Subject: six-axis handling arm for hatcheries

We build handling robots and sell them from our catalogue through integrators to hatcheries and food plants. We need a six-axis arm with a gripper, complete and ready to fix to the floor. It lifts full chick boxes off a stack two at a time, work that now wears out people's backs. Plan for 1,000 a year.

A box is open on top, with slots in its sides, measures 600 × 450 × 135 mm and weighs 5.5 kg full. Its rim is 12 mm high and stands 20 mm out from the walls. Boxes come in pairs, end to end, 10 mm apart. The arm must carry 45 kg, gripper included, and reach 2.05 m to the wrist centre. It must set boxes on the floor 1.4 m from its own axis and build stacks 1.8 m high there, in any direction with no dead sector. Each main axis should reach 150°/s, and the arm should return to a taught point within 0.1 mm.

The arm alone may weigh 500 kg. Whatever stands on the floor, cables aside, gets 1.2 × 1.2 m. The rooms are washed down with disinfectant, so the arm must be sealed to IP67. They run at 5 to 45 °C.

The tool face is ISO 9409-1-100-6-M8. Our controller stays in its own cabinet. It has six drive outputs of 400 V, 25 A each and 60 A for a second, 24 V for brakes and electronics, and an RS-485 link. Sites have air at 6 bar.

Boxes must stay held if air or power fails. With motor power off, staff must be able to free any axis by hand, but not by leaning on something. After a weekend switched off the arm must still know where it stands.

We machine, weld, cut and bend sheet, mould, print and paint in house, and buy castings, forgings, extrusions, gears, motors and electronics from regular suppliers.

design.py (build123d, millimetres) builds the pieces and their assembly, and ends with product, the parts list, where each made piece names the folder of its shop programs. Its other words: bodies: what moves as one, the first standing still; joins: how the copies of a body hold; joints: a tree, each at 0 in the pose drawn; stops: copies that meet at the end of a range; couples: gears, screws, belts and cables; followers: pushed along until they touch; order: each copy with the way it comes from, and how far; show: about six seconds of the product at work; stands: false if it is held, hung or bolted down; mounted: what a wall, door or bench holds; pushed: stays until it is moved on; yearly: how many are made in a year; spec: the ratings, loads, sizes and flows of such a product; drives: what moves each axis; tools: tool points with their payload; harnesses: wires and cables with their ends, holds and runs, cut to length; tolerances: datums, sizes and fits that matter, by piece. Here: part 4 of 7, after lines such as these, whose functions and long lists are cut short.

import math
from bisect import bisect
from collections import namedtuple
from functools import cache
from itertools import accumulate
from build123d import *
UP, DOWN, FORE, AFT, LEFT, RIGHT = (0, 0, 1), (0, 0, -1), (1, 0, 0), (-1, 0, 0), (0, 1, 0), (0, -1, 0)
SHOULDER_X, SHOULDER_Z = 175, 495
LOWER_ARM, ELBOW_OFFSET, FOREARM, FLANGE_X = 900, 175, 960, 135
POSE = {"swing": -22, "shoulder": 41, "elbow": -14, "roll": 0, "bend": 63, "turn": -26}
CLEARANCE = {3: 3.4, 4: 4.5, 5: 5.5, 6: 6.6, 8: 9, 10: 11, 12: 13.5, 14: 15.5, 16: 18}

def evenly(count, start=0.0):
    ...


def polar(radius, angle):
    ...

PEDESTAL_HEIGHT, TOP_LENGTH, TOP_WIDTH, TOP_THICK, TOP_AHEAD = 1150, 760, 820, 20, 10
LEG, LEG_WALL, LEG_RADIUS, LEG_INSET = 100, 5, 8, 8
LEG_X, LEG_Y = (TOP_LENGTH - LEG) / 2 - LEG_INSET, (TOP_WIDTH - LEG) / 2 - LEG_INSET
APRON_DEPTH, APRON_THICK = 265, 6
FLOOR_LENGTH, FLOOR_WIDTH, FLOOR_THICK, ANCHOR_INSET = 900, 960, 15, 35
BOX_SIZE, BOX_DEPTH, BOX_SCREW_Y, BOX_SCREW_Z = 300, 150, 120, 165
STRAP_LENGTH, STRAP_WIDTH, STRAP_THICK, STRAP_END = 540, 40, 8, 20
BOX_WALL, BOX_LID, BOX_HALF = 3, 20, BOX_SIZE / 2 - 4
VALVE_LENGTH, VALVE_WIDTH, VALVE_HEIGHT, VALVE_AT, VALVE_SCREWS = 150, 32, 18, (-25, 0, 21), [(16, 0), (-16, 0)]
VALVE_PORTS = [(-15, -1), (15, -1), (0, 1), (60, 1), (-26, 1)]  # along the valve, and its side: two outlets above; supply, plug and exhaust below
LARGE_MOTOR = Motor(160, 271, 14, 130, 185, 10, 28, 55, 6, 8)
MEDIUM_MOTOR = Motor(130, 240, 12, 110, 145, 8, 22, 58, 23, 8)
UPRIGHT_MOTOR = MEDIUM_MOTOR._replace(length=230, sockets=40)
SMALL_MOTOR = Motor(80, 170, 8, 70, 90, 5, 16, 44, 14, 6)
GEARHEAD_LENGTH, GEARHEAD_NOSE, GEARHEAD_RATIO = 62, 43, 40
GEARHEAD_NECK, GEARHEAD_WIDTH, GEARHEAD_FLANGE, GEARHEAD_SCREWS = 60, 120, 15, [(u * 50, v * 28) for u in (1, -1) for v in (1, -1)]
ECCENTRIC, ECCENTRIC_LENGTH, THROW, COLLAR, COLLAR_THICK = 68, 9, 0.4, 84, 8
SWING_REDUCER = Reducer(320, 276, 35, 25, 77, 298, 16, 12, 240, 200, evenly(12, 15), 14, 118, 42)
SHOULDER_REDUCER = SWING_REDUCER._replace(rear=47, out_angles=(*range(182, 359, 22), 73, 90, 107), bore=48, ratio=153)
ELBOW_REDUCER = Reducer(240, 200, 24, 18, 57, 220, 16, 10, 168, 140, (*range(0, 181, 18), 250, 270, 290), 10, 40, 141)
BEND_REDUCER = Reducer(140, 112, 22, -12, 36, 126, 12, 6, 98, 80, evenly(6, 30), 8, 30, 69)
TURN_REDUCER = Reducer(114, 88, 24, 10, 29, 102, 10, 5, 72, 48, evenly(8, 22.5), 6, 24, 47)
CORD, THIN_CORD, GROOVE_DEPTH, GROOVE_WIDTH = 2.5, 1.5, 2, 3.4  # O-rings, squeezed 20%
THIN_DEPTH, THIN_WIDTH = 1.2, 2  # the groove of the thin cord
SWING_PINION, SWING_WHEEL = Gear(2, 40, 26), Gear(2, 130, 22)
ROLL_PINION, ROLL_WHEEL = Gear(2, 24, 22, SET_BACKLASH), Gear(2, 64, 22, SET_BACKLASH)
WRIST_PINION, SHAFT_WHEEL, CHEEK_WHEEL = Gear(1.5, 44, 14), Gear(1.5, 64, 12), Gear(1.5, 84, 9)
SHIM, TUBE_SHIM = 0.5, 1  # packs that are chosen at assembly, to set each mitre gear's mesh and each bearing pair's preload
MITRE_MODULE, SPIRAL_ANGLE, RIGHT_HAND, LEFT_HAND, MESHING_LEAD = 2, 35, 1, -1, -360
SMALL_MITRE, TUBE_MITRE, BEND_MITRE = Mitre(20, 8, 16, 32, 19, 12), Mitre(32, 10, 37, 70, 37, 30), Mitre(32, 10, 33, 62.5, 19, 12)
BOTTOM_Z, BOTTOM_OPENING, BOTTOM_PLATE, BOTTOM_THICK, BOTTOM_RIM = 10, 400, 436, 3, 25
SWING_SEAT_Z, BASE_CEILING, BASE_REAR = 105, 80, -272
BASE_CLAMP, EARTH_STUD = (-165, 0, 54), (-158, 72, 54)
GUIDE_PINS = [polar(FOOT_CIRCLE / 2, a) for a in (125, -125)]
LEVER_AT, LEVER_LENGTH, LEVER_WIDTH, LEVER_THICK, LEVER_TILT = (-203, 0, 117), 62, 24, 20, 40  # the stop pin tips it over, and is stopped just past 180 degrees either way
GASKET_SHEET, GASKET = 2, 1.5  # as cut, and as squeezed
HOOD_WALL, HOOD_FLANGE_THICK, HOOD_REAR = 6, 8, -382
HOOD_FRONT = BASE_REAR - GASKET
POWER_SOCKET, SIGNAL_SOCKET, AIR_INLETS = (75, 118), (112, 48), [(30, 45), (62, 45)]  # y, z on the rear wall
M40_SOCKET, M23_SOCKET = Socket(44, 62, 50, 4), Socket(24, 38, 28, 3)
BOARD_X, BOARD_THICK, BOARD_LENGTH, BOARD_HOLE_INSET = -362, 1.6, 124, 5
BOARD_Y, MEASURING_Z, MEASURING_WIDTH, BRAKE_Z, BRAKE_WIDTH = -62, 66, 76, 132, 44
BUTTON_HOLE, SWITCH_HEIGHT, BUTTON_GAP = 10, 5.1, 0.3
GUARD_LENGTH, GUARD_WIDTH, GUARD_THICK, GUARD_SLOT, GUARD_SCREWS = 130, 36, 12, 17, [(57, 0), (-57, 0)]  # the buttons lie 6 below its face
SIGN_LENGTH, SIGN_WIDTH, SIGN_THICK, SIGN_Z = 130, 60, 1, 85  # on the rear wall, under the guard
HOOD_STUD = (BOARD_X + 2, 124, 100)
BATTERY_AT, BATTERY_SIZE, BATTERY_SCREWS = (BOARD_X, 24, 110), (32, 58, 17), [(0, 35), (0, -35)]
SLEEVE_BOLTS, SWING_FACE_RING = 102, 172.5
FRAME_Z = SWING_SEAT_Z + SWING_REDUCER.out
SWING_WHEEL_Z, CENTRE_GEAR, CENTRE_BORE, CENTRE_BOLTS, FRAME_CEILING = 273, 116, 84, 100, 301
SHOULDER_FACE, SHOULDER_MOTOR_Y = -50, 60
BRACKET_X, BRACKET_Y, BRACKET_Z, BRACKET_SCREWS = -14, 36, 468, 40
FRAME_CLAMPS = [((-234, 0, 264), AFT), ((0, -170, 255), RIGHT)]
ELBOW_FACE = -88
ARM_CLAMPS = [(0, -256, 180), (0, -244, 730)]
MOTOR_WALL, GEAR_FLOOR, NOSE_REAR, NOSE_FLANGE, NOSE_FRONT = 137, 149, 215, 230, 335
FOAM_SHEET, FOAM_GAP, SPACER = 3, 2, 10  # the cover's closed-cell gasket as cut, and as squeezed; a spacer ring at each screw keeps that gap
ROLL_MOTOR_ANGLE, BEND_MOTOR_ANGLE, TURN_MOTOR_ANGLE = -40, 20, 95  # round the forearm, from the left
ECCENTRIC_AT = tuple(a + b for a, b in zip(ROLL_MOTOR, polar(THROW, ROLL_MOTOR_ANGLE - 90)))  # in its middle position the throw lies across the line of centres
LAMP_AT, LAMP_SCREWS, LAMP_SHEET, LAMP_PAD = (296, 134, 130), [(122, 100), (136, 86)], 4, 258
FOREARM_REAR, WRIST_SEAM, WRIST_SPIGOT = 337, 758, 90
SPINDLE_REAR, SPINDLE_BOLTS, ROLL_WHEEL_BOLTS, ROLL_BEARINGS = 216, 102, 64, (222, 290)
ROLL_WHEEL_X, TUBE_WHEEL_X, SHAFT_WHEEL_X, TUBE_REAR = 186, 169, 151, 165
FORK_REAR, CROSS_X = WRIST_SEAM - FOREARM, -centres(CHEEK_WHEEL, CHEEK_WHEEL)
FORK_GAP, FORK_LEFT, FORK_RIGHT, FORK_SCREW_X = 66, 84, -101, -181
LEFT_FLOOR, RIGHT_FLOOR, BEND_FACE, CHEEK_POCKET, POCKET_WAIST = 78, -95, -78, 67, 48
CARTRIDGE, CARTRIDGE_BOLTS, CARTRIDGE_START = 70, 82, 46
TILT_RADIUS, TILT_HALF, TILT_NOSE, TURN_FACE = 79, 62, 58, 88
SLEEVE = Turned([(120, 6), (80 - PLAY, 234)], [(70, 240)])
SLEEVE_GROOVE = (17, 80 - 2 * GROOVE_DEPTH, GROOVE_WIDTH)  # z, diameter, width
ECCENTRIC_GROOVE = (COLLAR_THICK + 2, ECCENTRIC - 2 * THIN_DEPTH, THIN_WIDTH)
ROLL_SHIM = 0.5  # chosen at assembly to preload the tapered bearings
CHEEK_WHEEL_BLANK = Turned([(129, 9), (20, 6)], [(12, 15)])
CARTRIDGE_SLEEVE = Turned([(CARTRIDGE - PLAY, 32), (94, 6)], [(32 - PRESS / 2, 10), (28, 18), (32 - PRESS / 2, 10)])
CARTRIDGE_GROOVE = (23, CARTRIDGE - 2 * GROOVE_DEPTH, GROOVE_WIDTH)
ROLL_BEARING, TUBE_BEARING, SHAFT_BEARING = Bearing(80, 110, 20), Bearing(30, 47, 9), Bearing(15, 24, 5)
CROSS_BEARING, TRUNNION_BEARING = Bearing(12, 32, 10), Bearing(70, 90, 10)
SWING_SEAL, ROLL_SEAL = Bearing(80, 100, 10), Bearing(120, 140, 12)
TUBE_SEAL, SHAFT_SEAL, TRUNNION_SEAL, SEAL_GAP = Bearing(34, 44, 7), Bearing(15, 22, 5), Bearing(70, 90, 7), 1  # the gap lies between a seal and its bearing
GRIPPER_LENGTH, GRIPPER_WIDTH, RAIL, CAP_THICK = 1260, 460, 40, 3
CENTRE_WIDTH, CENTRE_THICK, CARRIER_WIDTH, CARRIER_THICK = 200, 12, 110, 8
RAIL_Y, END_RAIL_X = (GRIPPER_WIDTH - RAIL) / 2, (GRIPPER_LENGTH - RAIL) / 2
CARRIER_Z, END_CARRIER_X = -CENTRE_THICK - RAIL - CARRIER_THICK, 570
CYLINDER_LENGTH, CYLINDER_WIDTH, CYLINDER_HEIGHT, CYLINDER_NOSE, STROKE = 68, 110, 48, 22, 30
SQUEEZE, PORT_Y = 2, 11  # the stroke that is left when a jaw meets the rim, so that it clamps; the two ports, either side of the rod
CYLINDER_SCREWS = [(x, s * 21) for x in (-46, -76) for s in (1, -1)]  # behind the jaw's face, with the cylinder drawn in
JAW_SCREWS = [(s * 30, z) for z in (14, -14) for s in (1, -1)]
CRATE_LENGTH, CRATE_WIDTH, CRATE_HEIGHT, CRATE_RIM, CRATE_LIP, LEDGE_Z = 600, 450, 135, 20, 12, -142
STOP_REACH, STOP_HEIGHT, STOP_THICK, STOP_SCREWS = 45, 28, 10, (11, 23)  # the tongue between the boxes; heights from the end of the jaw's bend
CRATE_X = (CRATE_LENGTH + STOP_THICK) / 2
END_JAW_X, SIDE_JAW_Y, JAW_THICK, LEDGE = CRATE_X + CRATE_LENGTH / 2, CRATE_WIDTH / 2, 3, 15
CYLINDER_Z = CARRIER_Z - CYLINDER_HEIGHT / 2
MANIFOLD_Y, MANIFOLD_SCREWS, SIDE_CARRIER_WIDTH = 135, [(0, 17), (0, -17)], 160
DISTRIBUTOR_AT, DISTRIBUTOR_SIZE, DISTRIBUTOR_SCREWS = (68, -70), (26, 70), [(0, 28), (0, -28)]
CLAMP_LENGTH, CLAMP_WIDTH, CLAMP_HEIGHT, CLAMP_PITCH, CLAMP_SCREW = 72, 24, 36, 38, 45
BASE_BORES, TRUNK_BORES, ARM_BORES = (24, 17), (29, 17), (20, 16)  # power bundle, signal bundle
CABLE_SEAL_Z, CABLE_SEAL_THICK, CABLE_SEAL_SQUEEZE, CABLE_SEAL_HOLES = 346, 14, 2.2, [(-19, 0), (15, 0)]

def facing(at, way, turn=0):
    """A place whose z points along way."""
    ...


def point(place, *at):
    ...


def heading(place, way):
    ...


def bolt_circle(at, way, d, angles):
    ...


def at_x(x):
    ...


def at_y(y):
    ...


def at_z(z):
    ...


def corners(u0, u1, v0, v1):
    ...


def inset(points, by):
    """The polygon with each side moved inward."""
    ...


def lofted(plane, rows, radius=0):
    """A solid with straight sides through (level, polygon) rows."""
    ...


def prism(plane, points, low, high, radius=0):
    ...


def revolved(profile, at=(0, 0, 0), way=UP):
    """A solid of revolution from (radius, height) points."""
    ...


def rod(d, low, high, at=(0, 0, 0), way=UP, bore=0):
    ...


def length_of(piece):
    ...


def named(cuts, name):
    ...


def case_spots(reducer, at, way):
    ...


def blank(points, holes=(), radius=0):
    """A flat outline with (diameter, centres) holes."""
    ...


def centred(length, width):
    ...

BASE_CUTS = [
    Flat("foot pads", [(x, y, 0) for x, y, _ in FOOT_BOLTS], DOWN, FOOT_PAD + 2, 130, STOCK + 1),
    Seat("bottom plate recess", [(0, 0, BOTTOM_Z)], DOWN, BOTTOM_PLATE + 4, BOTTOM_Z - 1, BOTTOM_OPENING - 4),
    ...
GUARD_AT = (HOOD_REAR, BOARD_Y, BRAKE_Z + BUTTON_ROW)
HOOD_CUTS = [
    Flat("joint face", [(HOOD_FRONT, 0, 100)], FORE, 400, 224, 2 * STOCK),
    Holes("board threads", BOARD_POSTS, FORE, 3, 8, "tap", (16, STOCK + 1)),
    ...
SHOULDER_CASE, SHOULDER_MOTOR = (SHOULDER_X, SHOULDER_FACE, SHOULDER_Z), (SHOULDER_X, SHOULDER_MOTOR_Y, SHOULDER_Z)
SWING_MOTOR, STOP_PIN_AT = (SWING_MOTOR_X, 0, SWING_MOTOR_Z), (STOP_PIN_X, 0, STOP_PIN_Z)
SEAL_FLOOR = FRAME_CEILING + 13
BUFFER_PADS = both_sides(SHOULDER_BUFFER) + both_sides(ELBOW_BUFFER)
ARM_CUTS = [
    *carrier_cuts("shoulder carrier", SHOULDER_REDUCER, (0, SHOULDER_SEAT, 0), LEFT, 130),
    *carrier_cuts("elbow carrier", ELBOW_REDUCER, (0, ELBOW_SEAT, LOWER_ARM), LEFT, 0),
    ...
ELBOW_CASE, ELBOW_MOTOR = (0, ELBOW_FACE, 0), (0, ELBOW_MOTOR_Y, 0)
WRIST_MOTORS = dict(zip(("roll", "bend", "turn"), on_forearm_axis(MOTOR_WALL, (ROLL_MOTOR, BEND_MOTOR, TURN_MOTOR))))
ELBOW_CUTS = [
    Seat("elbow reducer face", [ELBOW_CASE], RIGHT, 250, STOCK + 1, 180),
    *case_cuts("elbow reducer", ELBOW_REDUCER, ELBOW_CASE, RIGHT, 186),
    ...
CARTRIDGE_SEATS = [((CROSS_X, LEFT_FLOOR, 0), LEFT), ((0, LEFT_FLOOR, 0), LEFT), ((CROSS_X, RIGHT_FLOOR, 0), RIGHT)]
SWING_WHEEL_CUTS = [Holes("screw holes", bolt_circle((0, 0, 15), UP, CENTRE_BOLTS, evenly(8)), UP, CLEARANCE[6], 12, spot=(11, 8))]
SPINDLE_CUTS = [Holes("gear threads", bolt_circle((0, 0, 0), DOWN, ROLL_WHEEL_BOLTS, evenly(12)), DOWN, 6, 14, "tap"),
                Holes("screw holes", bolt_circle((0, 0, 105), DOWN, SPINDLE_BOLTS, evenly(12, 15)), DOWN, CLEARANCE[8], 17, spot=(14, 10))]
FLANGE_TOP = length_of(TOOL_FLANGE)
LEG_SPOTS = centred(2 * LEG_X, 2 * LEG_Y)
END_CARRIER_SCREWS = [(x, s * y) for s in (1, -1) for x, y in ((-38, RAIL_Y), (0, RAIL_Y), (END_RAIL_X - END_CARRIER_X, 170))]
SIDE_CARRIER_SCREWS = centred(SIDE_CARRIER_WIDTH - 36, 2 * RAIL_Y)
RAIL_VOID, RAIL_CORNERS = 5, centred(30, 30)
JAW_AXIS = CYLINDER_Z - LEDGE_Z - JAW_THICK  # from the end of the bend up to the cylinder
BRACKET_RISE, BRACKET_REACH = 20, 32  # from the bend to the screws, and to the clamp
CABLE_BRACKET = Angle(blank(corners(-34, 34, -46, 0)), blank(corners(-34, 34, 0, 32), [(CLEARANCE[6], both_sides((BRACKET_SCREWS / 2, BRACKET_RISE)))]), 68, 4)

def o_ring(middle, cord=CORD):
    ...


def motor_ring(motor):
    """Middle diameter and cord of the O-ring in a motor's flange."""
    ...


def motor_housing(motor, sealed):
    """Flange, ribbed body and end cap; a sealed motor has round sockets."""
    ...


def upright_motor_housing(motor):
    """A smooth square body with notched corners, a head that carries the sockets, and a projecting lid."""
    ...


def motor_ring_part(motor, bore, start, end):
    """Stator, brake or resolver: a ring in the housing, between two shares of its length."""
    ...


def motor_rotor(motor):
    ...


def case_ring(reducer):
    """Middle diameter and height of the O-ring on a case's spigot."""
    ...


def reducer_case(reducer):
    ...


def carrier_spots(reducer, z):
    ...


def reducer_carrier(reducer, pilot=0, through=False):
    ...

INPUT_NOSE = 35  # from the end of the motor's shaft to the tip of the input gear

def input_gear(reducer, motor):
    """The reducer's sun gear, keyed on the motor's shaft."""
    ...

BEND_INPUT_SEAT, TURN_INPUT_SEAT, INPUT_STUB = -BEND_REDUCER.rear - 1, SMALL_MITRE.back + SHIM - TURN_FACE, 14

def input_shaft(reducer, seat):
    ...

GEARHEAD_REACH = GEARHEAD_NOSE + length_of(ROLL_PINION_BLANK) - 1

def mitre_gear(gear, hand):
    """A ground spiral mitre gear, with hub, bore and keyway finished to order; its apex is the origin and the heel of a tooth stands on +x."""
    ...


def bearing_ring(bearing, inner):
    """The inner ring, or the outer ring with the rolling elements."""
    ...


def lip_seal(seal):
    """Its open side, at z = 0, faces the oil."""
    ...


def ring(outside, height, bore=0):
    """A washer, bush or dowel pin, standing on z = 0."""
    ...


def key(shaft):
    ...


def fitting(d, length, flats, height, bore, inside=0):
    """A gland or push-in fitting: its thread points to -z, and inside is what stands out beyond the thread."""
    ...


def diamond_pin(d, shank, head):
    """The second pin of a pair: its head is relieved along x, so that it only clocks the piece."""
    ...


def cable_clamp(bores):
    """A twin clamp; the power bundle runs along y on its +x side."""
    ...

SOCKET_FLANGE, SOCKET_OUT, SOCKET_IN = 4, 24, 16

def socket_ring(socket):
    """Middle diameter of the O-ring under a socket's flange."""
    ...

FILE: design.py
def panel_socket(socket):
    with BuildPart() as part:
        extrude(blank(centred(socket.flange, socket.flange), [(CLEARANCE[socket.screw], centred(socket.screws, socket.screws))], 5), SOCKET_FLANGE, dir=UP)
        add(rod(socket.d, -SOCKET_IN, SOCKET_OUT))
        add(rod(socket_ring(socket) + THIN_WIDTH, 0, THIN_DEPTH, bore=socket_ring(socket) - THIN_WIDTH), mode=Mode.SUBTRACT)
    return part.part


@cache
def make_button_plunger():
    """Its hollow neck is squeezed in the wall. The cap and its stem hang free on a thin cone, which folds through 2 mm; the switch closes after 0.6."""
    tip, neck = HOOD_REAR - BOARD_X + SWITCH_HEIGHT + BUTTON_GAP, BUTTON_HOLE / 2 + 0.35
    with BuildPart() as part:
        add(revolved([(3.5, -10), (4.8, -10), (6, -8.2), (neck, -8.2), (neck, 0), (7, 0), (7, 1.5), (3.5, 1.5)]))
        add(revolved([(5, 1.5), (5.8, 1.5), (3.8, 4), (3, 4)]))
        add([rod(7.6, 4, 6), rod(4, tip, 4)])
    return part.part


@cache
def make_backup_battery():
    width, length, height = BATTERY_SIZE
    with BuildPart() as part:
        extrude(blank(centred(12, length + 22), [(CLEARANCE[3], BATTERY_SCREWS)], 3), BOARD_THICK, dir=UP)
        add(prism(at_z, centred(width, length), 0, height, 3))
    return part.part


@cache
def make_sensor_bulkhead():
    with BuildPart() as part:
        add([nut(12, 16, 5), rod(12, -22, 5), rod(8, -32, 20)])
    return part.part


@cache
def make_lamp_body():
    with BuildPart() as part:
        add([rod(16, -12, 0), rod(30, 0, 58)])
    return part.part


@cache
def make_lamp_lens():
    with BuildPart() as part:
        add(rod(26, 58, 78))
        fillet(part.edges().sort_by(Axis.Z)[-1], 10)
    return part.part


def nut(d, flats, height):
    with BuildPart() as part:
        with BuildSketch():
            RegularPolygon(flats / 2, 6, major_radius=False)
            Circle(d / 2, mode=Mode.SUBTRACT)
        extrude(amount=height)
    return part.part


@cache
def make_base_clamp_bolt():
    """A spanner reaches it through the rear of the base, so the harness is changed with the robot on its pedestal."""
    with BuildPart() as part:
        add([nut(6, 10, 4), rod(6, -CLAMP_SCREW, 4)])
    return part.part


BLOCK_HEIGHT = 20


def air_block(length, width, screw, screws):
    with BuildPart() as part:
        extrude(blank(centred(length, width), [(CLEARANCE[screw], screws)], 4), BLOCK_HEIGHT, dir=UP)
    return part.part


@cache
def make_junction_box():
    with BuildPart() as part:
        extrude(blank(centred(BOX_SIZE - 20, 2 * BOX_SCREW_Z + 24), [(CLEARANCE[6], centred(2 * BOX_SCREW_Y, 2 * BOX_SCREW_Z))], 6), 3, dir=UP)
        add(prism(at_z, centred(2 * BOX_HALF, 2 * BOX_HALF), 0, BOX_DEPTH - BOX_LID, 8))
        add(prism(at_z, centred(BOX_SIZE, BOX_SIZE), BOX_DEPTH - BOX_LID, BOX_DEPTH, 12))
        fillet(part.edges().group_by(Axis.Z)[-1], 5)
        add([prism(at_z, corners(x - 6, x + 6, y - 12, y + 12), BOX_DEPTH - 60, BOX_DEPTH - 8, 2) for x, y in centred(BOX_SIZE, 160)])  # latches and hinges
        add(prism(at_z, inset(centred(2 * BOX_HALF, 2 * BOX_HALF), BOX_WALL), BOX_WALL, BOX_DEPTH - BOX_WALL, 5), mode=Mode.SUBTRACT)
    return part.part


VALVE_POSTS = [(VALVE_AT[0] + x, y, VALVE_AT[2]) for x, y in VALVE_SCREWS]
BOX_ENTRIES = [((VALVE_AT[0] + x, side * BOX_HALF, VALVE_AT[2] + VALVE_HEIGHT / 2), (0, side, 0)) for x, side in VALVE_PORTS]
ENTRY_THREAD = 10


@cache
def make_valve_box():
    """The junction box without its lid, with two posts and five threaded entries."""
    with BuildPart() as part:
        add(make_junction_box())
        split(bisect_by=at_z(BOX_DEPTH - BOX_LID), keep=Keep.BOTTOM)
        add([rod(10, BOX_WALL - at[2], 0, at, bore=4) for at in VALVE_POSTS] + [rod(18, -ENTRY_THREAD, 0, *entry) for entry in BOX_ENTRIES])
        add([rod(12, -ENTRY_THREAD, 0, *entry) for entry in BOX_ENTRIES], mode=Mode.SUBTRACT)
    return part.part


@cache
def make_valve_box_lid():
    with BuildPart() as part:
        add(make_junction_box())
        split(bisect_by=at_z(BOX_DEPTH - BOX_LID), keep=Keep.TOP)
    return part.part


@cache
def make_jaw_valve():
    """The spool's body, with a solenoid at each end."""
    with BuildPart() as part:
        extrude(blank(centred(VALVE_LENGTH, VALVE_WIDTH), [(CLEARANCE[4], VALVE_SCREWS)], 2), VALVE_HEIGHT, dir=UP)
        add([prism(at_z, corners(x - 4, x + 4, y - 3, y + 3), 0, VALVE_HEIGHT) for x, y in centred(VALVE_LENGTH / 2, VALVE_WIDTH)], mode=Mode.SUBTRACT)
    return part.part


GUIDE_RODS, ROD, PISTON, PISTON_X, YOKE = (41, -41), 16, 32, -76, 12


@cache
def make_cylinder_body():
    """x = 0 is the face that the jaw is screwed to, with the cylinder drawn in."""
    rear = -CYLINDER_NOSE - CYLINDER_LENGTH
    with BuildPart() as part:
        add(prism(at_x, centred(CYLINDER_WIDTH, CYLINDER_HEIGHT), rear, -CYLINDER_NOSE, 3))
        add([rod(ROD + 0.1, rear, 0, (0, y, 0), FORE) for y in GUIDE_RODS], mode=Mode.SUBTRACT)
        add([rod(PISTON + 0.1, PISTON_X, PISTON_X + 10 + STROKE, way=FORE), rod(ROD + 0.1, PISTON_X, 0, way=FORE)], mode=Mode.SUBTRACT)
        add([rod(6, -11, 0, (x, y, CYLINDER_HEIGHT / 2)) for x, y in CYLINDER_SCREWS], mode=Mode.SUBTRACT)
    return part.part


@cache
def make_cylinder_rod():
    with BuildPart() as part:
        extrude(at_x(-YOKE) * blank(centred(CYLINDER_WIDTH - 2, CYLINDER_HEIGHT - 6), [(6, JAW_SCREWS)], 3), YOKE, dir=FORE)
        add([rod(ROD, -CYLINDER_NOSE - CYLINDER_LENGTH - 5, -YOKE, (0, y, 0), FORE) for y in GUIDE_RODS])
        add([rod(PISTON, PISTON_X, PISTON_X + 10, way=FORE), rod(ROD, PISTON_X, -YOKE, way=FORE)])
    return part.part


@cache
def make_slot_nut():
    """z = 0 is the rail's face."""
    half = [(3.9, -0.5), (3.9, -4), (7.5, -4), (7.5, -9)]
    with BuildPart() as part:
        add(prism(at_x, half + [(-y, z) for y, z in half[::-1]], -10, 10))
        Hole(3)
    return part.part


@cache
def make_rail_cap():
    with BuildPart() as part:
        add([prism(at_z, centred(RAIL, RAIL), 0, CAP_THICK, 3), *(Pos(*spot) * prism(at_z, centred(RAIL_VOID + 0.1, RAIL_VOID + 0.1), -8, 0) for spot in RAIL_CORNERS)])  # ribbed pegs
    return part.part


@cache
def make_chick_box():
    """z = 0 is the underside of its rim."""
    mouth = centred(CRATE_LENGTH - 2 * CRATE_RIM, CRATE_WIDTH - 2 * CRATE_RIM)
    floor = CRATE_LIP - CRATE_HEIGHT
    with BuildPart() as part:
        add(prism(at_z, centred(CRATE_LENGTH, CRATE_WIDTH), 0, CRATE_LIP, 34))
        chamfer(part.edges().group_by(Axis.Z)[0], 3)
        add(lofted(at_z, [(floor, inset(mouth, 10)), (0, mouth)], 24))
        add(lofted(at_z, [(floor + 3, inset(mouth, 13)), (CRATE_LIP, inset(mouth, 2))], 22), mode=Mode.SUBTRACT)
        for plane, groups, count in ((at_y, (-175, 0, 175), 6), (at_x, (-95, 95), 6)):
            add([prism(plane, corners(u - 5, u + 5, -85, -20), -CRATE_LENGTH, CRATE_LENGTH) for u in (g + 22 * (k - (count - 1) / 2) for g in groups for k in range(count))], mode=Mode.SUBTRACT)
    return part.part


# ================================================================ bought parts by size
@cache
def make_box_gland():
    return fitting(12, ENTRY_THREAD, 16, 20, 6.2)


@cache
def make_guide_pin():
    return ring(12, 30)


@cache
def make_diamond_guide_pin():
    return diamond_pin(12, 14, 16)


@cache
def make_foot_washer():
    return ring(30, 3, 17)


@cache
def make_sleeve_o_ring():
    return o_ring(SLEEVE_GROOVE[1] + GROOVE_DEPTH)


@cache
def make_base_o_ring():
    return o_ring(SWING_FACE_RING)


@cache
def make_power_socket():
    return panel_socket(M40_SOCKET)


@cache
def make_signal_socket():
    return panel_socket(M23_SOCKET)


@cache
def make_power_socket_o_ring():
    return o_ring(socket_ring(M40_SOCKET), THIN_CORD)


@cache
def make_signal_socket_o_ring():
    return o_ring(socket_ring(M23_SOCKET), THIN_CORD)


@cache
def make_air_bulkhead():
    return fitting(12, 22, 16, 20, 4, 10)


@cache
def make_swing_reducer_case():
    return reducer_case(SWING_REDUCER)


@cache
def make_swing_reducer_carrier():
    return reducer_carrier(SWING_REDUCER)


@cache
def make_shoulder_reducer_case():
    return reducer_case(SHOULDER_REDUCER)


@cache
def make_shoulder_reducer_carrier():
    return reducer_carrier(SHOULDER_REDUCER)


@cache
def make_shoulder_reducer_input_gear():
    return input_gear(SHOULDER_REDUCER, LARGE_MOTOR)


@cache
def make_elbow_reducer_case():
    return reducer_case(ELBOW_REDUCER)


@cache
def make_elbow_reducer_carrier():
    return reducer_carrier(ELBOW_REDUCER)


@cache
def make_elbow_reducer_input_gear():
    return input_gear(ELBOW_REDUCER, MEDIUM_MOTOR)


@cache
def make_bend_reducer_case():
    return reducer_case(BEND_REDUCER)


@cache
def make_bend_reducer_carrier():
    return reducer_carrier(BEND_REDUCER, through=True)


@cache
def make_bend_reducer_input_shaft():
    return input_shaft(BEND_REDUCER, BEND_INPUT_SEAT)


@cache
def make_turn_reducer_case():
    return reducer_case(TURN_REDUCER)


@cache
def make_turn_reducer_carrier():
    return reducer_carrier(TURN_REDUCER, pilot=TURN_REDUCER.bore + 6)


@cache
def make_turn_reducer_input_shaft():
    return input_shaft(TURN_REDUCER, TURN_INPUT_SEAT)


@cache
def make_large_reducer_o_ring():
    return o_ring(case_ring(SWING_REDUCER)[0])


@cache
def make_elbow_reducer_o_ring():
    return o_ring(case_ring(ELBOW_REDUCER)[0])


@cache
def make_bend_reducer_o_ring():
    return o_ring(case_ring(BEND_REDUCER)[0])


@cache
def make_turn_reducer_o_ring():
    return o_ring(case_ring(TURN_REDUCER)[0])


@cache
def make_sealing_washer():
    return ring(13, 1, 8.7)


@cache
def make_swing_motor_housing():
    return upright_motor_housing(UPRIGHT_MOTOR)


@cache
def make_swing_motor_stator():
    return motor_ring_part(UPRIGHT_MOTOR, 0.52 * UPRIGHT_MOTOR.size + 1.6, 0.12, 0.64)


@cache
def make_swing_motor_brake():
    return motor_ring_part(UPRIGHT_MOTOR, UPRIGHT_MOTOR.shaft + 6.1, 0.67, 0.8)


@cache
def make_swing_motor_resolver():
    return motor_ring_part(UPRIGHT_MOTOR, UPRIGHT_MOTOR.shaft + 7, 0.85, 0.91)


@cache
def make_swing_motor_rotor():
    return motor_rotor(UPRIGHT_MOTOR)


@cache
def make_shoulder_motor_housing():
    return motor_housing(LARGE_MOTOR, sealed=True)


@cache
def make_shoulder_motor_stator():
    return motor_ring_part(LARGE_MOTOR, 0.52 * LARGE_MOTOR.size + 1.6, 0.12, 0.64)


@cache
def make_shoulder_motor_brake():
    return motor_ring_part(LARGE_MOTOR, LARGE_MOTOR.shaft + 6.1, 0.67, 0.8)


@cache
def make_shoulder_motor_resolver():
    return motor_ring_part(LARGE_MOTOR, LARGE_MOTOR.shaft + 7, 0.85, 0.91)


@cache
def make_shoulder_motor_rotor():
    return motor_rotor(LARGE_MOTOR)


@cache
def make_elbow_motor_housing():
    return motor_housing(MEDIUM_MOTOR, sealed=False)


@cache
def make_elbow_motor_stator():
    return motor_ring_part(MEDIUM_MOTOR, 0.52 * MEDIUM_MOTOR.size + 1.6, 0.12, 0.64)


@cache
def make_elbow_motor_brake():
    return motor_ring_part(MEDIUM_MOTOR, MEDIUM_MOTOR.shaft + 6.1, 0.67, 0.8)


@cache
def make_elbow_motor_resolver():
    return motor_ring_part(MEDIUM_MOTOR, MEDIUM_MOTOR.shaft + 7, 0.85, 0.91)


@cache
def make_elbow_motor_rotor():
    return motor_rotor(MEDIUM_MOTOR)


@cache
def make_wrist_motor_housing():
    return motor_housing(SMALL_MOTOR, sealed=False)


@cache
def make_wrist_motor_stator():
    return motor_ring_part(SMALL_MOTOR, 0.52 * SMALL_MOTOR.size + 1.6, 0.12, 0.64)


@cache
def make_wrist_motor_brake():
    return motor_ring_part(SMALL_MOTOR, SMALL_MOTOR.shaft + 6.1, 0.67, 0.8)


@cache
def make_wrist_motor_resolver():
    return motor_ring_part(SMALL_MOTOR, SMALL_MOTOR.shaft + 7, 0.85, 0.91)


@cache
def make_wrist_motor_rotor():
    return motor_rotor(SMALL_MOTOR)


@cache
def make_large_motor_o_ring():
    return o_ring(*motor_ring(LARGE_MOTOR))


@cache
def make_medium_motor_o_ring():
    return o_ring(*motor_ring(MEDIUM_MOTOR))


@cache
def make_small_motor_o_ring():
    return o_ring(*motor_ring(SMALL_MOTOR))


@cache
def make_bush_o_ring():
    return o_ring(ECCENTRIC_GROOVE[1] + THIN_DEPTH, THIN_CORD)


@cache
def make_large_end_washer():
    return ring(28, 3, 9)


@cache
def make_medium_end_washer():
    return ring(22, 2, 6.6)


@cache
def make_small_end_washer():
    return ring(16, 1.5, 4.3)


@cache
def make_swing_seal():
    return lip_seal(SWING_SEAL)


@cache
def make_base_clamp():
    return cable_clamp(BASE_BORES)


@cache
def make_trunk_clamp():
    return cable_clamp(TRUNK_BORES)


@cache
def make_arm_clamp():
    return cable_clamp(ARM_BORES)


@cache
def make_clamp_lock_nut():
    return nut(6, 10, 3)


@cache
def make_buffer_washer():
    return ring(20, 2, 10.5)


@cache
def make_cover_spacer():
    return ring(SPACER, FOAM_GAP, 6.4)


@cache
def make_harness_gland():
    return fitting(25, 10, 30, 30, ARM_BORES[0])


@cache
def make_signal_gland():
    return fitting(25, 10, 30, 30, ARM_BORES[1])


@cache
def make_lamp_gland():
    return fitting(12, 10, 16, 20, 5)


@cache
def make_dowel():
    return ring(8, 20)


@cache
def make_diamond_dowel():
    return diamond_pin(8, 11, 9)


@cache
def make_lamp_nut():
    return nut(16, 24, 8)


@cache
def make_roll_bearing_outer_ring():
    return bearing_ring(ROLL_BEARING, inner=False)


@cache
def make_roll_bearing_inner_ring():
    return bearing_ring(ROLL_BEARING, inner=True)


@cache
def make_tube_bearing_outer_ring():
    return bearing_ring(TUBE_BEARING, inner=False)


@cache
def make_tube_bearing_inner_ring():
    return bearing_ring(TUBE_BEARING, inner=True)


@cache
def make_shaft_bearing_outer_ring():
    return bearing_ring(SHAFT_BEARING, inner=False)


@cache
def make_shaft_bearing_inner_ring():
    return bearing_ring(SHAFT_BEARING, inner=True)


@cache
def make_cross_bearing_outer_ring():
    return bearing_ring(CROSS_BEARING, inner=False)


@cache
def make_cross_bearing_inner_ring():
    return bearing_ring(CROSS_BEARING, inner=True)


@cache
def make_trunnion_bearing_outer_ring():
    return bearing_ring(TRUNNION_BEARING, inner=False)


@cache
def make_trunnion_bearing_inner_ring():
    return bearing_ring(TRUNNION_BEARING, inner=True)


@cache
def make_roll_seal():
    return lip_seal(ROLL_SEAL)


@cache
def make_trunnion_seal():
    return lip_seal(TRUNNION_SEAL)


@cache
def make_shaft_seal():
    return lip_seal(SHAFT_SEAL)


@cache
def make_tube_seal():
    return lip_seal(TUBE_SEAL)


@cache
def make_roll_shim():
    return ring(88, ROLL_SHIM, 80.2)


@cache
def make_tube_key():
    return key(30)


@cache
def make_shaft_shim():
    return ring(18, SHIM, 15.1)


@cache
def make_mitre_shim():
    return ring(18, SHIM, 12.1)


@cache
def make_preload_shim():
    return ring(18, SHIM, 12.1)


@cache
def make_tube_shim():
    return ring(36, TUBE_SHIM, 30.1)


@cache
def make_wrist_o_ring():
    return o_ring(WRIST_SPIGOT - CORD)


@cache
def make_tube_mitre_gear():
    return mitre_gear(TUBE_MITRE, RIGHT_HAND)


@cache
def make_bend_mitre_gear():
    return mitre_gear(BEND_MITRE, LEFT_HAND)


@cache
def make_small_mitre_gear():
    return mitre_gear(SMALL_MITRE, LEFT_HAND)


@cache
def make_mating_mitre_gear():
    return mitre_gear(SMALL_MITRE, RIGHT_HAND)


@cache
def make_trunnion_o_ring():
    return o_ring(CARTRIDGE_GROOVE[1] + GROOVE_DEPTH)


@cache
def make_shaft_key():
    return key(12)


@cache
def make_air_manifold():
    return air_block(30, 46, 5, MANIFOLD_SCREWS)


@cache
def make_sensor_distributor():
    return air_block(*DISTRIBUTOR_SIZE, 5, DISTRIBUTOR_SCREWS)


@cache
def make_hose_block():
    return air_block(26, 36, 6, [(0, 0)])


# ================================================================ where everything stands
BASE = Pos(0, 0, PEDESTAL_HEIGHT) * Rot(0, 0, 180)
STAND = BASE * Pos(TOP_AHEAD, 0, 0)
FRAME = BASE * Rot(0, 0, POSE["swing"])
ARM = FRAME * Pos(SHOULDER_X, 0, SHOULDER_Z) * Rot(0, POSE["shoulder"], 0)
ELBOW = ARM * Pos(0, 0, LOWER_ARM) * Rot(0, POSE["elbow"], 0)
NOSE = ELBOW * Pos(0, 0, ELBOW_OFFSET)
TUBE = NOSE * Rot(POSE["roll"], 0, 0)
FORK = TUBE * Pos(FOREARM, 0, 0)
TILT = FORK * Rot(0, POSE["bend"], 0)
FLANGE = TILT * Rot(POSE["turn"], 0, 0)
GRIPPER = FLANGE * Pos(FLANGE_X, 0, 0) * Rot(0, -90, 0)
OVER = Rot(180, 0, 0)  # turns a piece over and keeps its key on +x


def up(z):
    return Pos(0, 0, z)


def along(link, x):
    return link * facing((x, 0, 0), FORE)


def seated(link, cut, grip=0):
    """The places of screws in a set of holes, with their heads so far above the holes' mouths."""
    return [link * facing(spot, cut.way) * up(grip) for spot in cut.spots]


def pattern(link, spots, z=0):
    return [link * Pos(x, y, z) for x, y in spots]


def meshed(place, teeth, mate, mate_teeth, contact):
    """The place, turned about its z so that a gap meets the mate's tooth at the pitch point."""
    own, other = (math.degrees(math.atan2(p[1], p[0])) for p in (point(g.inverse(), *contact) for g in (place, mate)))
    same = Vector(heading(place, (*polar(1, own + 90), 0))).dot(Vector(heading(mate, (*polar(1, other + 90), 0))))
    return place * Rot(0, 0, own + (180 - math.copysign(1, same) * other * mate_teeth) / teeth)


def spur_mesh(place, gear, mate, mate_gear):
    x, y, _ = point(mate.inverse(), *place.position)
    return meshed(place, gear.teeth, mate, mate_gear.teeth, point(mate, x / 2, y / 2, 0))


def mitre_mesh(place, mate, teeth):
    return meshed(place, teeth, mate, teeth, tuple(Vector(point(place, 0, 0, teeth)) + Vector(heading(mate, (0, 0, teeth)))))


# main axes
SWING_CASE, SHOULDER_GEARBOX, ELBOW_GEARBOX = FRAME * facing((0, 0, FRAME_Z), DOWN), FRAME * facing(SHOULDER_CASE, RIGHT), ELBOW * facing(ELBOW_CASE, RIGHT)
MOTOR_1, MOTOR_2, MOTOR_3 = FRAME * facing(SWING_MOTOR, DOWN, -90), FRAME * facing(SHOULDER_MOTOR, RIGHT, 180), ELBOW * facing(ELBOW_MOTOR, RIGHT, 0)
WHEEL_1 = FRAME * up(SWING_WHEEL_Z)
ROTOR_1 = spur_mesh(MOTOR_1, SWING_PINION, WHEEL_1, SWING_WHEEL)

# wrist drives: the motors stand at the elbow, and a tube and a shaft run through the forearm
MOTOR_5, MOTOR_6 = ELBOW * facing(WRIST_MOTORS["bend"], FORE, 90), ELBOW * facing(WRIST_MOTORS["turn"], FORE, -90)
ECCENTRIC_BUSH = NOSE * facing((MOTOR_WALL - COLLAR_THICK, *ECCENTRIC_AT), FORE, ROLL_MOTOR_ANGLE + 90)
ROLL_GEARBOX = ELBOW * facing(WRIST_MOTORS["roll"], FORE, 180) * up(-COLLAR_THICK)
MOTOR_4 = ROLL_GEARBOX * up(-GEARHEAD_LENGTH)
WHEEL_4, WHEEL_5, WHEEL_6 = (along(TUBE, x) for x in (ROLL_WHEEL_X, TUBE_WHEEL_X, SHAFT_WHEEL_X))
OUTPUT_4 = spur_mesh(ROLL_GEARBOX, ROLL_PINION, WHEEL_4, ROLL_WHEEL)
ROTOR_5, ROTOR_6 = spur_mesh(MOTOR_5, WRIST_PINION, WHEEL_5, SHAFT_WHEEL), spur_mesh(MOTOR_6, WRIST_PINION, WHEEL_6, SHAFT_WHEEL)
TUBE_5, SHAFT_6, SPINDLE_4 = along(TUBE, TUBE_REAR), along(TUBE, SHAFT_WHEEL_X + 0.5), along(TUBE, SPINDLE_REAR)
APEX = along(FORK, CROSS_X) * OVER
MITRE_5 = mitre_mesh(FORK * facing((CROSS_X, 0, 0), RIGHT), APEX, BEND_MITRE.teeth)
CROSS_5 = MITRE_5 * up(BEND_MITRE.web - SMALL_MITRE.web)
CROSS_6 = mitre_mesh(FORK * facing((CROSS_X, 0, 0), LEFT), APEX, SMALL_MITRE.teeth)
TRUNNION = spur_mesh(FORK * facing((0, 0, 0), LEFT), CHEEK_WHEEL, CROSS_6, CHEEK_WHEEL)
CROSS_SHAFTS = {"bend cross shaft": CROSS_5, "turn cross shaft": CROSS_6, "trunnion shaft": TRUNNION}
CARTRIDGES = [FORK * facing(at, way) * up(CARTRIDGE_START - LEFT_FLOOR) for at, way in (CARTRIDGE_SEATS[2], *CARTRIDGE_SEATS[:2])]
CARTRIDGE_BEARINGS = (0, length_of(CARTRIDGE_SLEEVE) - CROSS_BEARING.width)
WHEEL_FACE = CARTRIDGE_START + length_of(CARTRIDGE_SLEEVE) + length_of(CHEEK_WHEEL_BLANK)
BEND_GEARBOX, TURN_GEARBOX = FORK * facing((0, BEND_FACE, 0), LEFT), along(TILT, TURN_FACE)
BEND_CARRIER = TILT * facing((0, BEND_FACE, 0), LEFT)
INPUT_5 = spur_mesh(BEND_GEARBOX, CHEEK_WHEEL, CROSS_5, CHEEK_WHEEL)
INPUT_5_WHEEL = INPUT_5 * up(BEND_INPUT_SEAT - length_of(CHEEK_WHEEL_BLANK))
INPUT_6 = mitre_mesh(along(TILT, 0), TRUNNION, SMALL_MITRE.teeth)
TOOL = along(FLANGE, FLANGE_X - FLANGE_TOP)
LEFT_LID, RIGHT_LID = FORK * facing((0, FORK_LEFT, 0), LEFT), FORK * facing((0, FORK_RIGHT, 0), RIGHT)

# gripper
JAWS = {"front jaw": (0, END_JAW_X), "rear jaw": (180, END_JAW_X), "left jaw": (90, SIDE_JAW_Y), "right jaw": (270, SIDE_JAW_Y)}
CYLINDERS = {jaw: GRIPPER * Rot(0, 0, angle) * Pos(reach, 0, CYLINDER_Z) for jaw, (angle, reach) in JAWS.items()}
BARRELS = [at * Pos(-SQUEEZE, 0) for at in CYLINDERS.values()]
JAW_PLACE = Pos(-JAW_THICK, 0, LEDGE_Z - JAW_THICK - CYLINDER_Z) * Rot(0, 0, -90)
CENTRE_STOPS = [(jaw, at * facing((0, STOP_THICK / 2, -JAW_AXIS), RIGHT)) for jaw, at in CYLINDERS.items()][2:]
RAILS = GRIPPER * up(-CENTRE_THICK - RAIL / 2)
END_CARRIERS = [GRIPPER * Rot(0, 0, a) * Pos(END_CARRIER_X, 0, CARRIER_Z) for a in (0, 180)]
CARRIER_SCREWS = ([c * Pos(x, y) * Rot(0, 0, 90 * (abs(y) < RAIL_Y)) * OVER for c in END_CARRIERS for x, y in END_CARRIER_SCREWS]
                  + [at * OVER for at in pattern(GRIPPER, SIDE_CARRIER_SCREWS, CARRIER_Z)])
LOADS = {"front box": GRIPPER * Pos(CRATE_X, 0, LEDGE_Z), "rear box": GRIPPER * Pos(-CRATE_X, 0, LEDGE_Z)}
MANIFOLDS = [GRIPPER * Rot(0, 0, a) * Pos(0, MANIFOLD_Y) for a in (0, 180)]
DISTRIBUTOR = GRIPPER * Pos(*DISTRIBUTOR_AT)

# pedestal, base and fittings
APRON_OUT, APRON_Z = LEG / 2 - LEG_RADIUS, -TOP_THICK - APRON_DEPTH / 2
BOXES = [STAND * facing((s * (LEG_X + APRON_OUT), y, z), (s, 0, 0)) for s, y, z in ((1, 0, -570), (-1, 150, -430))]
VALVE_BOX = BOXES[1] * up(STRAP_THICK)

VALVE = VALVE_BOX * Pos(*VALVE_AT)
LEVER = BASE * facing(LEVER_AT, FORE)
SOCKETS = [BASE * facing((HOOD_REAR, *at), AFT) for at in (POWER_SOCKET, SIGNAL_SOCKET)]
BRACKET = FRAME * Pos(BRACKET_X, BRACKET_Y + 2 * CABLE_BRACKET.thick, BRACKET_Z - BRACKET_RISE - 2 * CABLE_BRACKET.thick) * Rot(0, 0, 180)
CLAMPS = [BASE * facing(BASE_CLAMP, DOWN, 90), BRACKET * Pos(0, -BRACKET_REACH) * OVER,
          FRAME * facing(*FRAME_CLAMPS[0], -90), FRAME * facing(*FRAME_CLAMPS[1], 90), *(ARM * facing(at, RIGHT, 180) for at in ARM_CLAMPS)]
BUFFERS = [ARM * facing(at, LEFT) for at in BUFFER_PADS]
LAMP = NOSE * Pos(*LAMP_AT)
ELBOW_FITTINGS = seated(ELBOW, named(ELBOW_CUTS, "air and lamp threads"))


def on(body, *places):
    return [(body, place) for place in places]


def on_cross_shafts(*steps):
    return [(body, place * step) for body, place in CROSS_SHAFTS.items() for step in steps]


def case_screws(place, reducer):
    return [place * Pos(x, y, reducer.thick) * (OVER if reducer.thick < 0 else Location()) for x, y, _ in case_spots(reducer, (0, 0, 0), UP)]


def motor_screws(place, motor):
    return [place * Pos(*at) * OVER for at in bolt_circle((0, 0, -motor.flange), UP, motor.bolts, evenly(4, 45))]


def raised(copies, z):
    return [(body, place * up(z)) for body, place in copies]


def squeezed(copies, by=GASKET_SHEET - GASKET):
    """A gasket is drawn as cut, sunk equally into the two faces that press it."""
    return raised(copies, -by / 2)


def in_groove(z, d, width):
    return up(z + width / 2)


SPINDLE_SEALS = on("forearm", *seated(SPINDLE_4, SPINDLE_CUTS[1]))
CARRIER_SEALS = on("tilting housing", *(BEND_CARRIER * Pos(*at) * OVER for at in carrier_spots(BEND_REDUCER, 9 - BEND_REDUCER.rear)))
LARGE_WASHERS = on("swing rotor", ROTOR_1 * up(MEDIUM_MOTOR.reach + 1)) + on("roll pinion", OUTPUT_4 * up(GEARHEAD_REACH + 1))
MEDIUM_WASHERS = on("bend rotor", ROTOR_5 * up(SMALL_MOTOR.reach + 1)) + on("turn rotor", ROTOR_6 * up(SMALL_MOTOR.reach + 1))
SMALL_WASHERS = (on_cross_shafts(up(SMALL_MITRE.web) * OVER, up(WHEEL_FACE)) + on("bend input", INPUT_5_WHEEL * OVER) + on("turn input", INPUT_6 * up(SMALL_MITRE.web) * OVER)
                 + on("drive shaft", WHEEL_6 * OVER, APEX * up(SMALL_MITRE.web) * OVER))
SMALL_MITRES = on_cross_shafts(up(0))[1:] + on("turn input", INPUT_6) + on("drive shaft", APEX)
CLAMP_COPIES = list(zip(("base", "frame", "frame", "frame", "lower arm", "lower arm"), CLAMPS))
BASE_PINS, NOSE_PINS = pattern(BASE, GUIDE_PINS, -14), seated(ELBOW, named(ELBOW_CUTS, "nose dowel holes"), -11)


def second_pin(first, second):
    """Its x points to the first."""
    return Plane(second.position, x_dir=first.position - second.position, z_dir=second.z_axis.direction).location


COPIES = {  # piece: (body, place) of each copy
    "Floor plate": on("base", STAND * up(-PEDESTAL_HEIGHT)),
    "Pedestal leg": on("base", *pattern(STAND, LEG_SPOTS, FLOOR_THICK - PEDESTAL_HEIGHT)),
    "Side apron": on("base", *(STAND * facing((0, s * (LEG_Y + APRON_OUT - APRON_THICK), APRON_Z), (0, s, 0)) for s in (1, -1))),
    "End apron": on("base", *(STAND * facing((s * (LEG_X + APRON_OUT - APRON_THICK), 0, APRON_Z), (s, 0, 0)) for s in (1, -1))),
    "Pedestal top": on("base", STAND * up(-TOP_THICK)),
    "Box strap": on("base", *(box * Pos(s * BOX_SCREW_Y, 0) for box in BOXES for s in (1, -1))),
    "Junction box": on("base", BOXES[0] * up(STRAP_THICK)),
    "Valve box": on("base", VALVE_BOX),
    "Valve box lid": on("base", VALVE_BOX),
    "Jaw valve": on("base", VALVE),
    "Valve screw": on("base", *pattern(VALVE, VALVE_SCREWS, VALVE_HEIGHT)),
    "Box gland": on("base", *(VALVE_BOX * facing(*entry) for entry in BOX_ENTRIES)),
    "Box screw": on("base", *(at for box in BOXES for at in pattern(box, centred(2 * BOX_SCREW_Y, 2 * BOX_SCREW_Z), STRAP_THICK + 3))),
    "Base": on("base", BASE),
    "Guide pin": on("base", BASE_PINS[0]),
    "Diamond guide pin": on("base", second_pin(*BASE_PINS)),
    "Foot washer": on("base", *seated(BASE, named(BASE_CUTS, "foot holes"))),
    "Foot screw": on("base", *seated(BASE, named(BASE_CUTS, "foot holes"), 3)),
    "Stop lever": on("stop lever", LEVER * Rot(0, 0, -LEVER_TILT)),
    "Lever screw": on("base", *seated(BASE, named(BASE_CUTS, "lever thread"))),
    "Cable sleeve": on("base", BASE * up(BASE_CEILING - SLEEVE.outer[0][1])),
    "Sleeve O ring": on("base", BASE * up(BASE_CEILING - SLEEVE.outer[0][1]) * in_groove(*SLEEVE_GROOVE)),
    "Base O ring": on("base", BASE * up(SWING_SEAT_Z + GROOVE_DEPTH / 2)),
    "Earth stud": on("base", BASE * facing(EARTH_STUD, DOWN), BASE * facing(HOOD_STUD, FORE)),
    "Sleeve screw": on("base", *seated(BASE, named(BASE_CUTS, "sleeve threads"), SLEEVE.outer[0][1])),
    "Drain valve": on("base", *seated(BASE, named(BASE_CUTS, "drain thread"))),
    "Test plug": on("base", *seated(BASE, named(BASE_CUTS, "test port"))),
    "Bottom gasket": squeezed(on("base", BASE * up(BOTTOM_Z - GASKET))),
    "Bottom plate": on("base", BASE * up(BOTTOM_Z - GASKET - BOTTOM_THICK)),
    "Bottom plate screw, thread lock": on("base", *seated(BASE, named(BASE_CUTS, "bottom plate threads"), GASKET + BOTTOM_THICK)),
    "Connector gasket": squeezed(on("base", along(BASE, HOOD_FRONT))),
    "Connector housing": on("base", BASE),
    "Connector housing screw, thread lock": on("base", *seated(BASE, named(BASE_CUTS, "hood threads"), GASKET + HOOD_FLANGE_THICK)),
    "Power socket": on("base", SOCKETS[0]),
    "Signal socket": on("base", SOCKETS[1]),
    "Power socket O ring": on("base", SOCKETS[0] * up(THIN_DEPTH / 2)),
    "Signal socket O ring": on("base", SOCKETS[1] * up(THIN_DEPTH / 2)),
    "Power socket screw": on("base", *seated(BASE, named(HOOD_CUTS, "power socket threads"), SOCKET_FLANGE)),
    "Signal socket screw": on("base", *seated(BASE, named(HOOD_CUTS, "signal socket threads"), SOCKET_FLANGE)),
    "Measuring board": on("base", BASE * facing((BOARD_X, BOARD_Y, MEASURING_Z), FORE)),
    "Brake release board": on("base", BASE * facing((BOARD_X, BOARD_Y, BRAKE_Z), FORE)),
    "Backup battery": on("base", BASE * facing(BATTERY_AT, FORE)),
    "Board screw": on("base", *seated(BASE, named(HOOD_CUTS, "board threads"), BOARD_THICK)),
    "Button plunger": on("base", *seated(BASE, named(HOOD_CUTS, "button holes"))),
    "Button guard": on("base", BASE * facing(GUARD_AT, AFT)),
    "Guard screw": on("base", *seated(BASE, named(HOOD_CUTS, "guard threads"), GUARD_THICK)),
    "Release sign": on("base", BASE * facing((HOOD_REAR, BOARD_Y, SIGN_Z), AFT)),
    "Air bulkhead": on("base", *seated(BASE, named(HOOD_CUTS, "air threads"))) + on("elbow housing", *ELBOW_FITTINGS[:2]),
    "Turning frame": on("frame", FRAME),
    "Swing reducer case": on("frame", SWING_CASE),
    "Swing reducer carrier": on("base", BASE * facing((0, 0, FRAME_Z), DOWN)),
    "Swing reducer centre gear": on("swing wheel", FRAME),
    "Shoulder reducer case": on("frame", SHOULDER_GEARBOX),
    "Shoulder reducer carrier": on("lower arm", ARM * facing((0, SHOULDER_FACE, 0), RIGHT)),
    "Shoulder reducer input gear": on("shoulder rotor", MOTOR_2),
    "Elbow reducer case": on("elbow housing", ELBOW_GEARBOX),
    "Elbow reducer carrier": on("lower arm", ARM * facing((0, ELBOW_FACE, LOWER_ARM), RIGHT)),
    "Elbow reducer input gear": on("elbow rotor", MOTOR_3),
    "Bend reducer case": on("forearm", BEND_GEARBOX),
    "Bend reducer carrier": on("tilting housing", BEND_CARRIER),
    "Bend reducer input shaft": on("bend input", INPUT_5),
    "Turn reducer case": on("tilting housing", TURN_GEARBOX),
    "Turn reducer carrier": on("gripper", along(FLANGE, TURN_FACE)),
    "Turn reducer input shaft": on("turn input", INPUT_6 * up(TURN_FACE)),
    "Large reducer O ring": raised(on("frame", SWING_CASE, SHOULDER_GEARBOX), case_ring(SWING_REDUCER)[1]),
    "Elbow reducer O ring": raised(on("elbow housing", ELBOW_GEARBOX), case_ring(ELBOW_REDUCER)[1]),
    "Bend reducer O ring": raised(on("forearm", BEND_GEARBOX), case_ring(BEND_REDUCER)[1]),
    "Turn reducer O ring": raised(on("tilting housing", TURN_GEARBOX), case_ring(TURN_REDUCER)[1]),
    "Large case screw": on("frame", *case_screws(SWING_CASE, SWING_REDUCER), *case_screws(SHOULDER_GEARBOX, SHOULDER_REDUCER)),
    "Swing carrier screw": on("base", *seated(BASE, named(BASE_CUTS, "carrier holes"))),
    "Shoulder carrier screw": on("lower arm", *seated(ARM, named(ARM_CUTS, "shoulder carrier holes"))),
    "Elbow case screw": on("elbow housing", *case_screws(ELBOW_GEARBOX, ELBOW_REDUCER)),
    "Elbow carrier screw": on("lower arm", *seated(ARM, named(ARM_CUTS, "elbow carrier holes"))),
    "Bend case screw, thread lock": on("forearm", *case_screws(BEND_GEARBOX, BEND_REDUCER)),
    "Sealing washer": SPINDLE_SEALS + CARRIER_SEALS,
    "Bend carrier screw": raised(CARRIER_SEALS, 1),
    "Turn case screw": on("tilting housing", *case_screws(TURN_GEARBOX, TURN_REDUCER)),
    "Input gear screw, thread lock": on("shoulder rotor", MOTOR_2 * up(LARGE_MOTOR.reach + INPUT_NOSE)) + on("elbow rotor", MOTOR_3 * up(MEDIUM_MOTOR.reach + INPUT_NOSE)),
    "Swing motor housing": on("frame", MOTOR_1),
    "Swing motor stator": on("frame", MOTOR_1),
    "Swing motor brake": on("frame", MOTOR_1),
    "Swing motor resolver": on("frame", MOTOR_1),
    "Swing motor rotor": on("swing rotor", ROTOR_1),
    "Shoulder motor housing": on("frame", MOTOR_2),
    "Shoulder motor stator": on("frame", MOTOR_2),
    "Shoulder motor brake": on("frame", MOTOR_2),
    "Shoulder motor resolver": on("frame", MOTOR_2),
    "Shoulder motor rotor": on("shoulder rotor", MOTOR_2),
    "Elbow motor housing": on("elbow housing", MOTOR_3),
    "Elbow motor stator": on("elbow housing", MOTOR_3),
    "Elbow motor brake": on("elbow housing", MOTOR_3),
    "Elbow motor resolver": on("elbow housing", MOTOR_3),
    "Elbow motor rotor": on("elbow rotor", MOTOR_3),
    "Wrist motor housing": on("elbow housing", MOTOR_4, MOTOR_5, MOTOR_6),
    "Wrist motor stator": on("elbow housing", MOTOR_4, MOTOR_5, MOTOR_6),
    "Wrist motor brake": on("elbow housing", MOTOR_4, MOTOR_5, MOTOR_6),
    "Wrist motor resolver": on("elbow housing", MOTOR_4, MOTOR_5, MOTOR_6),
    "Wrist motor rotor": on("roll rotor", MOTOR_4) + on("bend rotor", ROTOR_5) + on("turn rotor", ROTOR_6),
    "Large motor O ring": on("frame", MOTOR_2 * up(-GROOVE_DEPTH / 2)),
    "Medium motor O ring": raised(on("frame", MOTOR_1) + on("elbow housing", MOTOR_3), -GROOVE_DEPTH / 2),
    "Small motor O ring": raised(on("elbow housing", ROLL_GEARBOX, MOTOR_5, MOTOR_6), -THIN_DEPTH / 2),
    "Large motor screw, thread lock": on("frame", *motor_screws(MOTOR_2, LARGE_MOTOR)),
    "Medium motor screw": on("frame", *motor_screws(MOTOR_1, MEDIUM_MOTOR)) + on("elbow housing", *motor_screws(MOTOR_3, MEDIUM_MOTOR)),
    "Small motor screw, thread lock": on("elbow housing", *motor_screws(MOTOR_5, SMALL_MOTOR), *motor_screws(MOTOR_6, SMALL_MOTOR)),
    "Roll motor screw, thread lock": on("elbow housing", *motor_screws(MOTOR_4, SMALL_MOTOR)),
    "Roll gearbox case": on("elbow housing", ROLL_GEARBOX),
    "Roll gearbox input": on("roll rotor", MOTOR_4),
    "Roll gearbox output": on("roll pinion", OUTPUT_4),
    "Eccentric bush": on("elbow housing", ECCENTRIC_BUSH),
    "Bush O ring": on("elbow housing", ECCENTRIC_BUSH * in_groove(*ECCENTRIC_GROOVE)),
    "Gearbox screw, thread lock": on("elbow housing", *seated(ELBOW, named(ELBOW_CUTS, "roll gearbox threads"), COLLAR_THICK + GEARHEAD_FLANGE)),
    "Swing wheel": on("swing wheel", WHEEL_1),
    "Swing wheel screw, thread lock": on("swing wheel", *seated(WHEEL_1, SWING_WHEEL_CUTS[0])),
    "Swing pinion": [(body, at * OVER) for body, at in LARGE_WASHERS[:1]],
    "Roll pinion": [(body, at * OVER) for body, at in LARGE_WASHERS[1:]],
    "Wrist pinion": on("bend rotor", ROTOR_5 * up(SMALL_MOTOR.reach + 1) * OVER) + on("turn rotor", ROTOR_6 * up(SMALL_MOTOR.collar)),
    "Large end washer": LARGE_WASHERS,
    "Large end screw, thread lock": raised(LARGE_WASHERS, 3),
    "Medium end washer": MEDIUM_WASHERS,
    "Medium end screw, thread lock": raised(MEDIUM_WASHERS, 2),
    "Small end washer": SMALL_WASHERS,
    "Small end screw, thread lock": raised(SMALL_WASHERS, 1.5),
    "Swing seal": on("frame", FRAME * up(SEAL_FLOOR - SWING_SEAL.width)),
    "Cable seal": on("frame", FRAME * up(CABLE_SEAL_Z)),
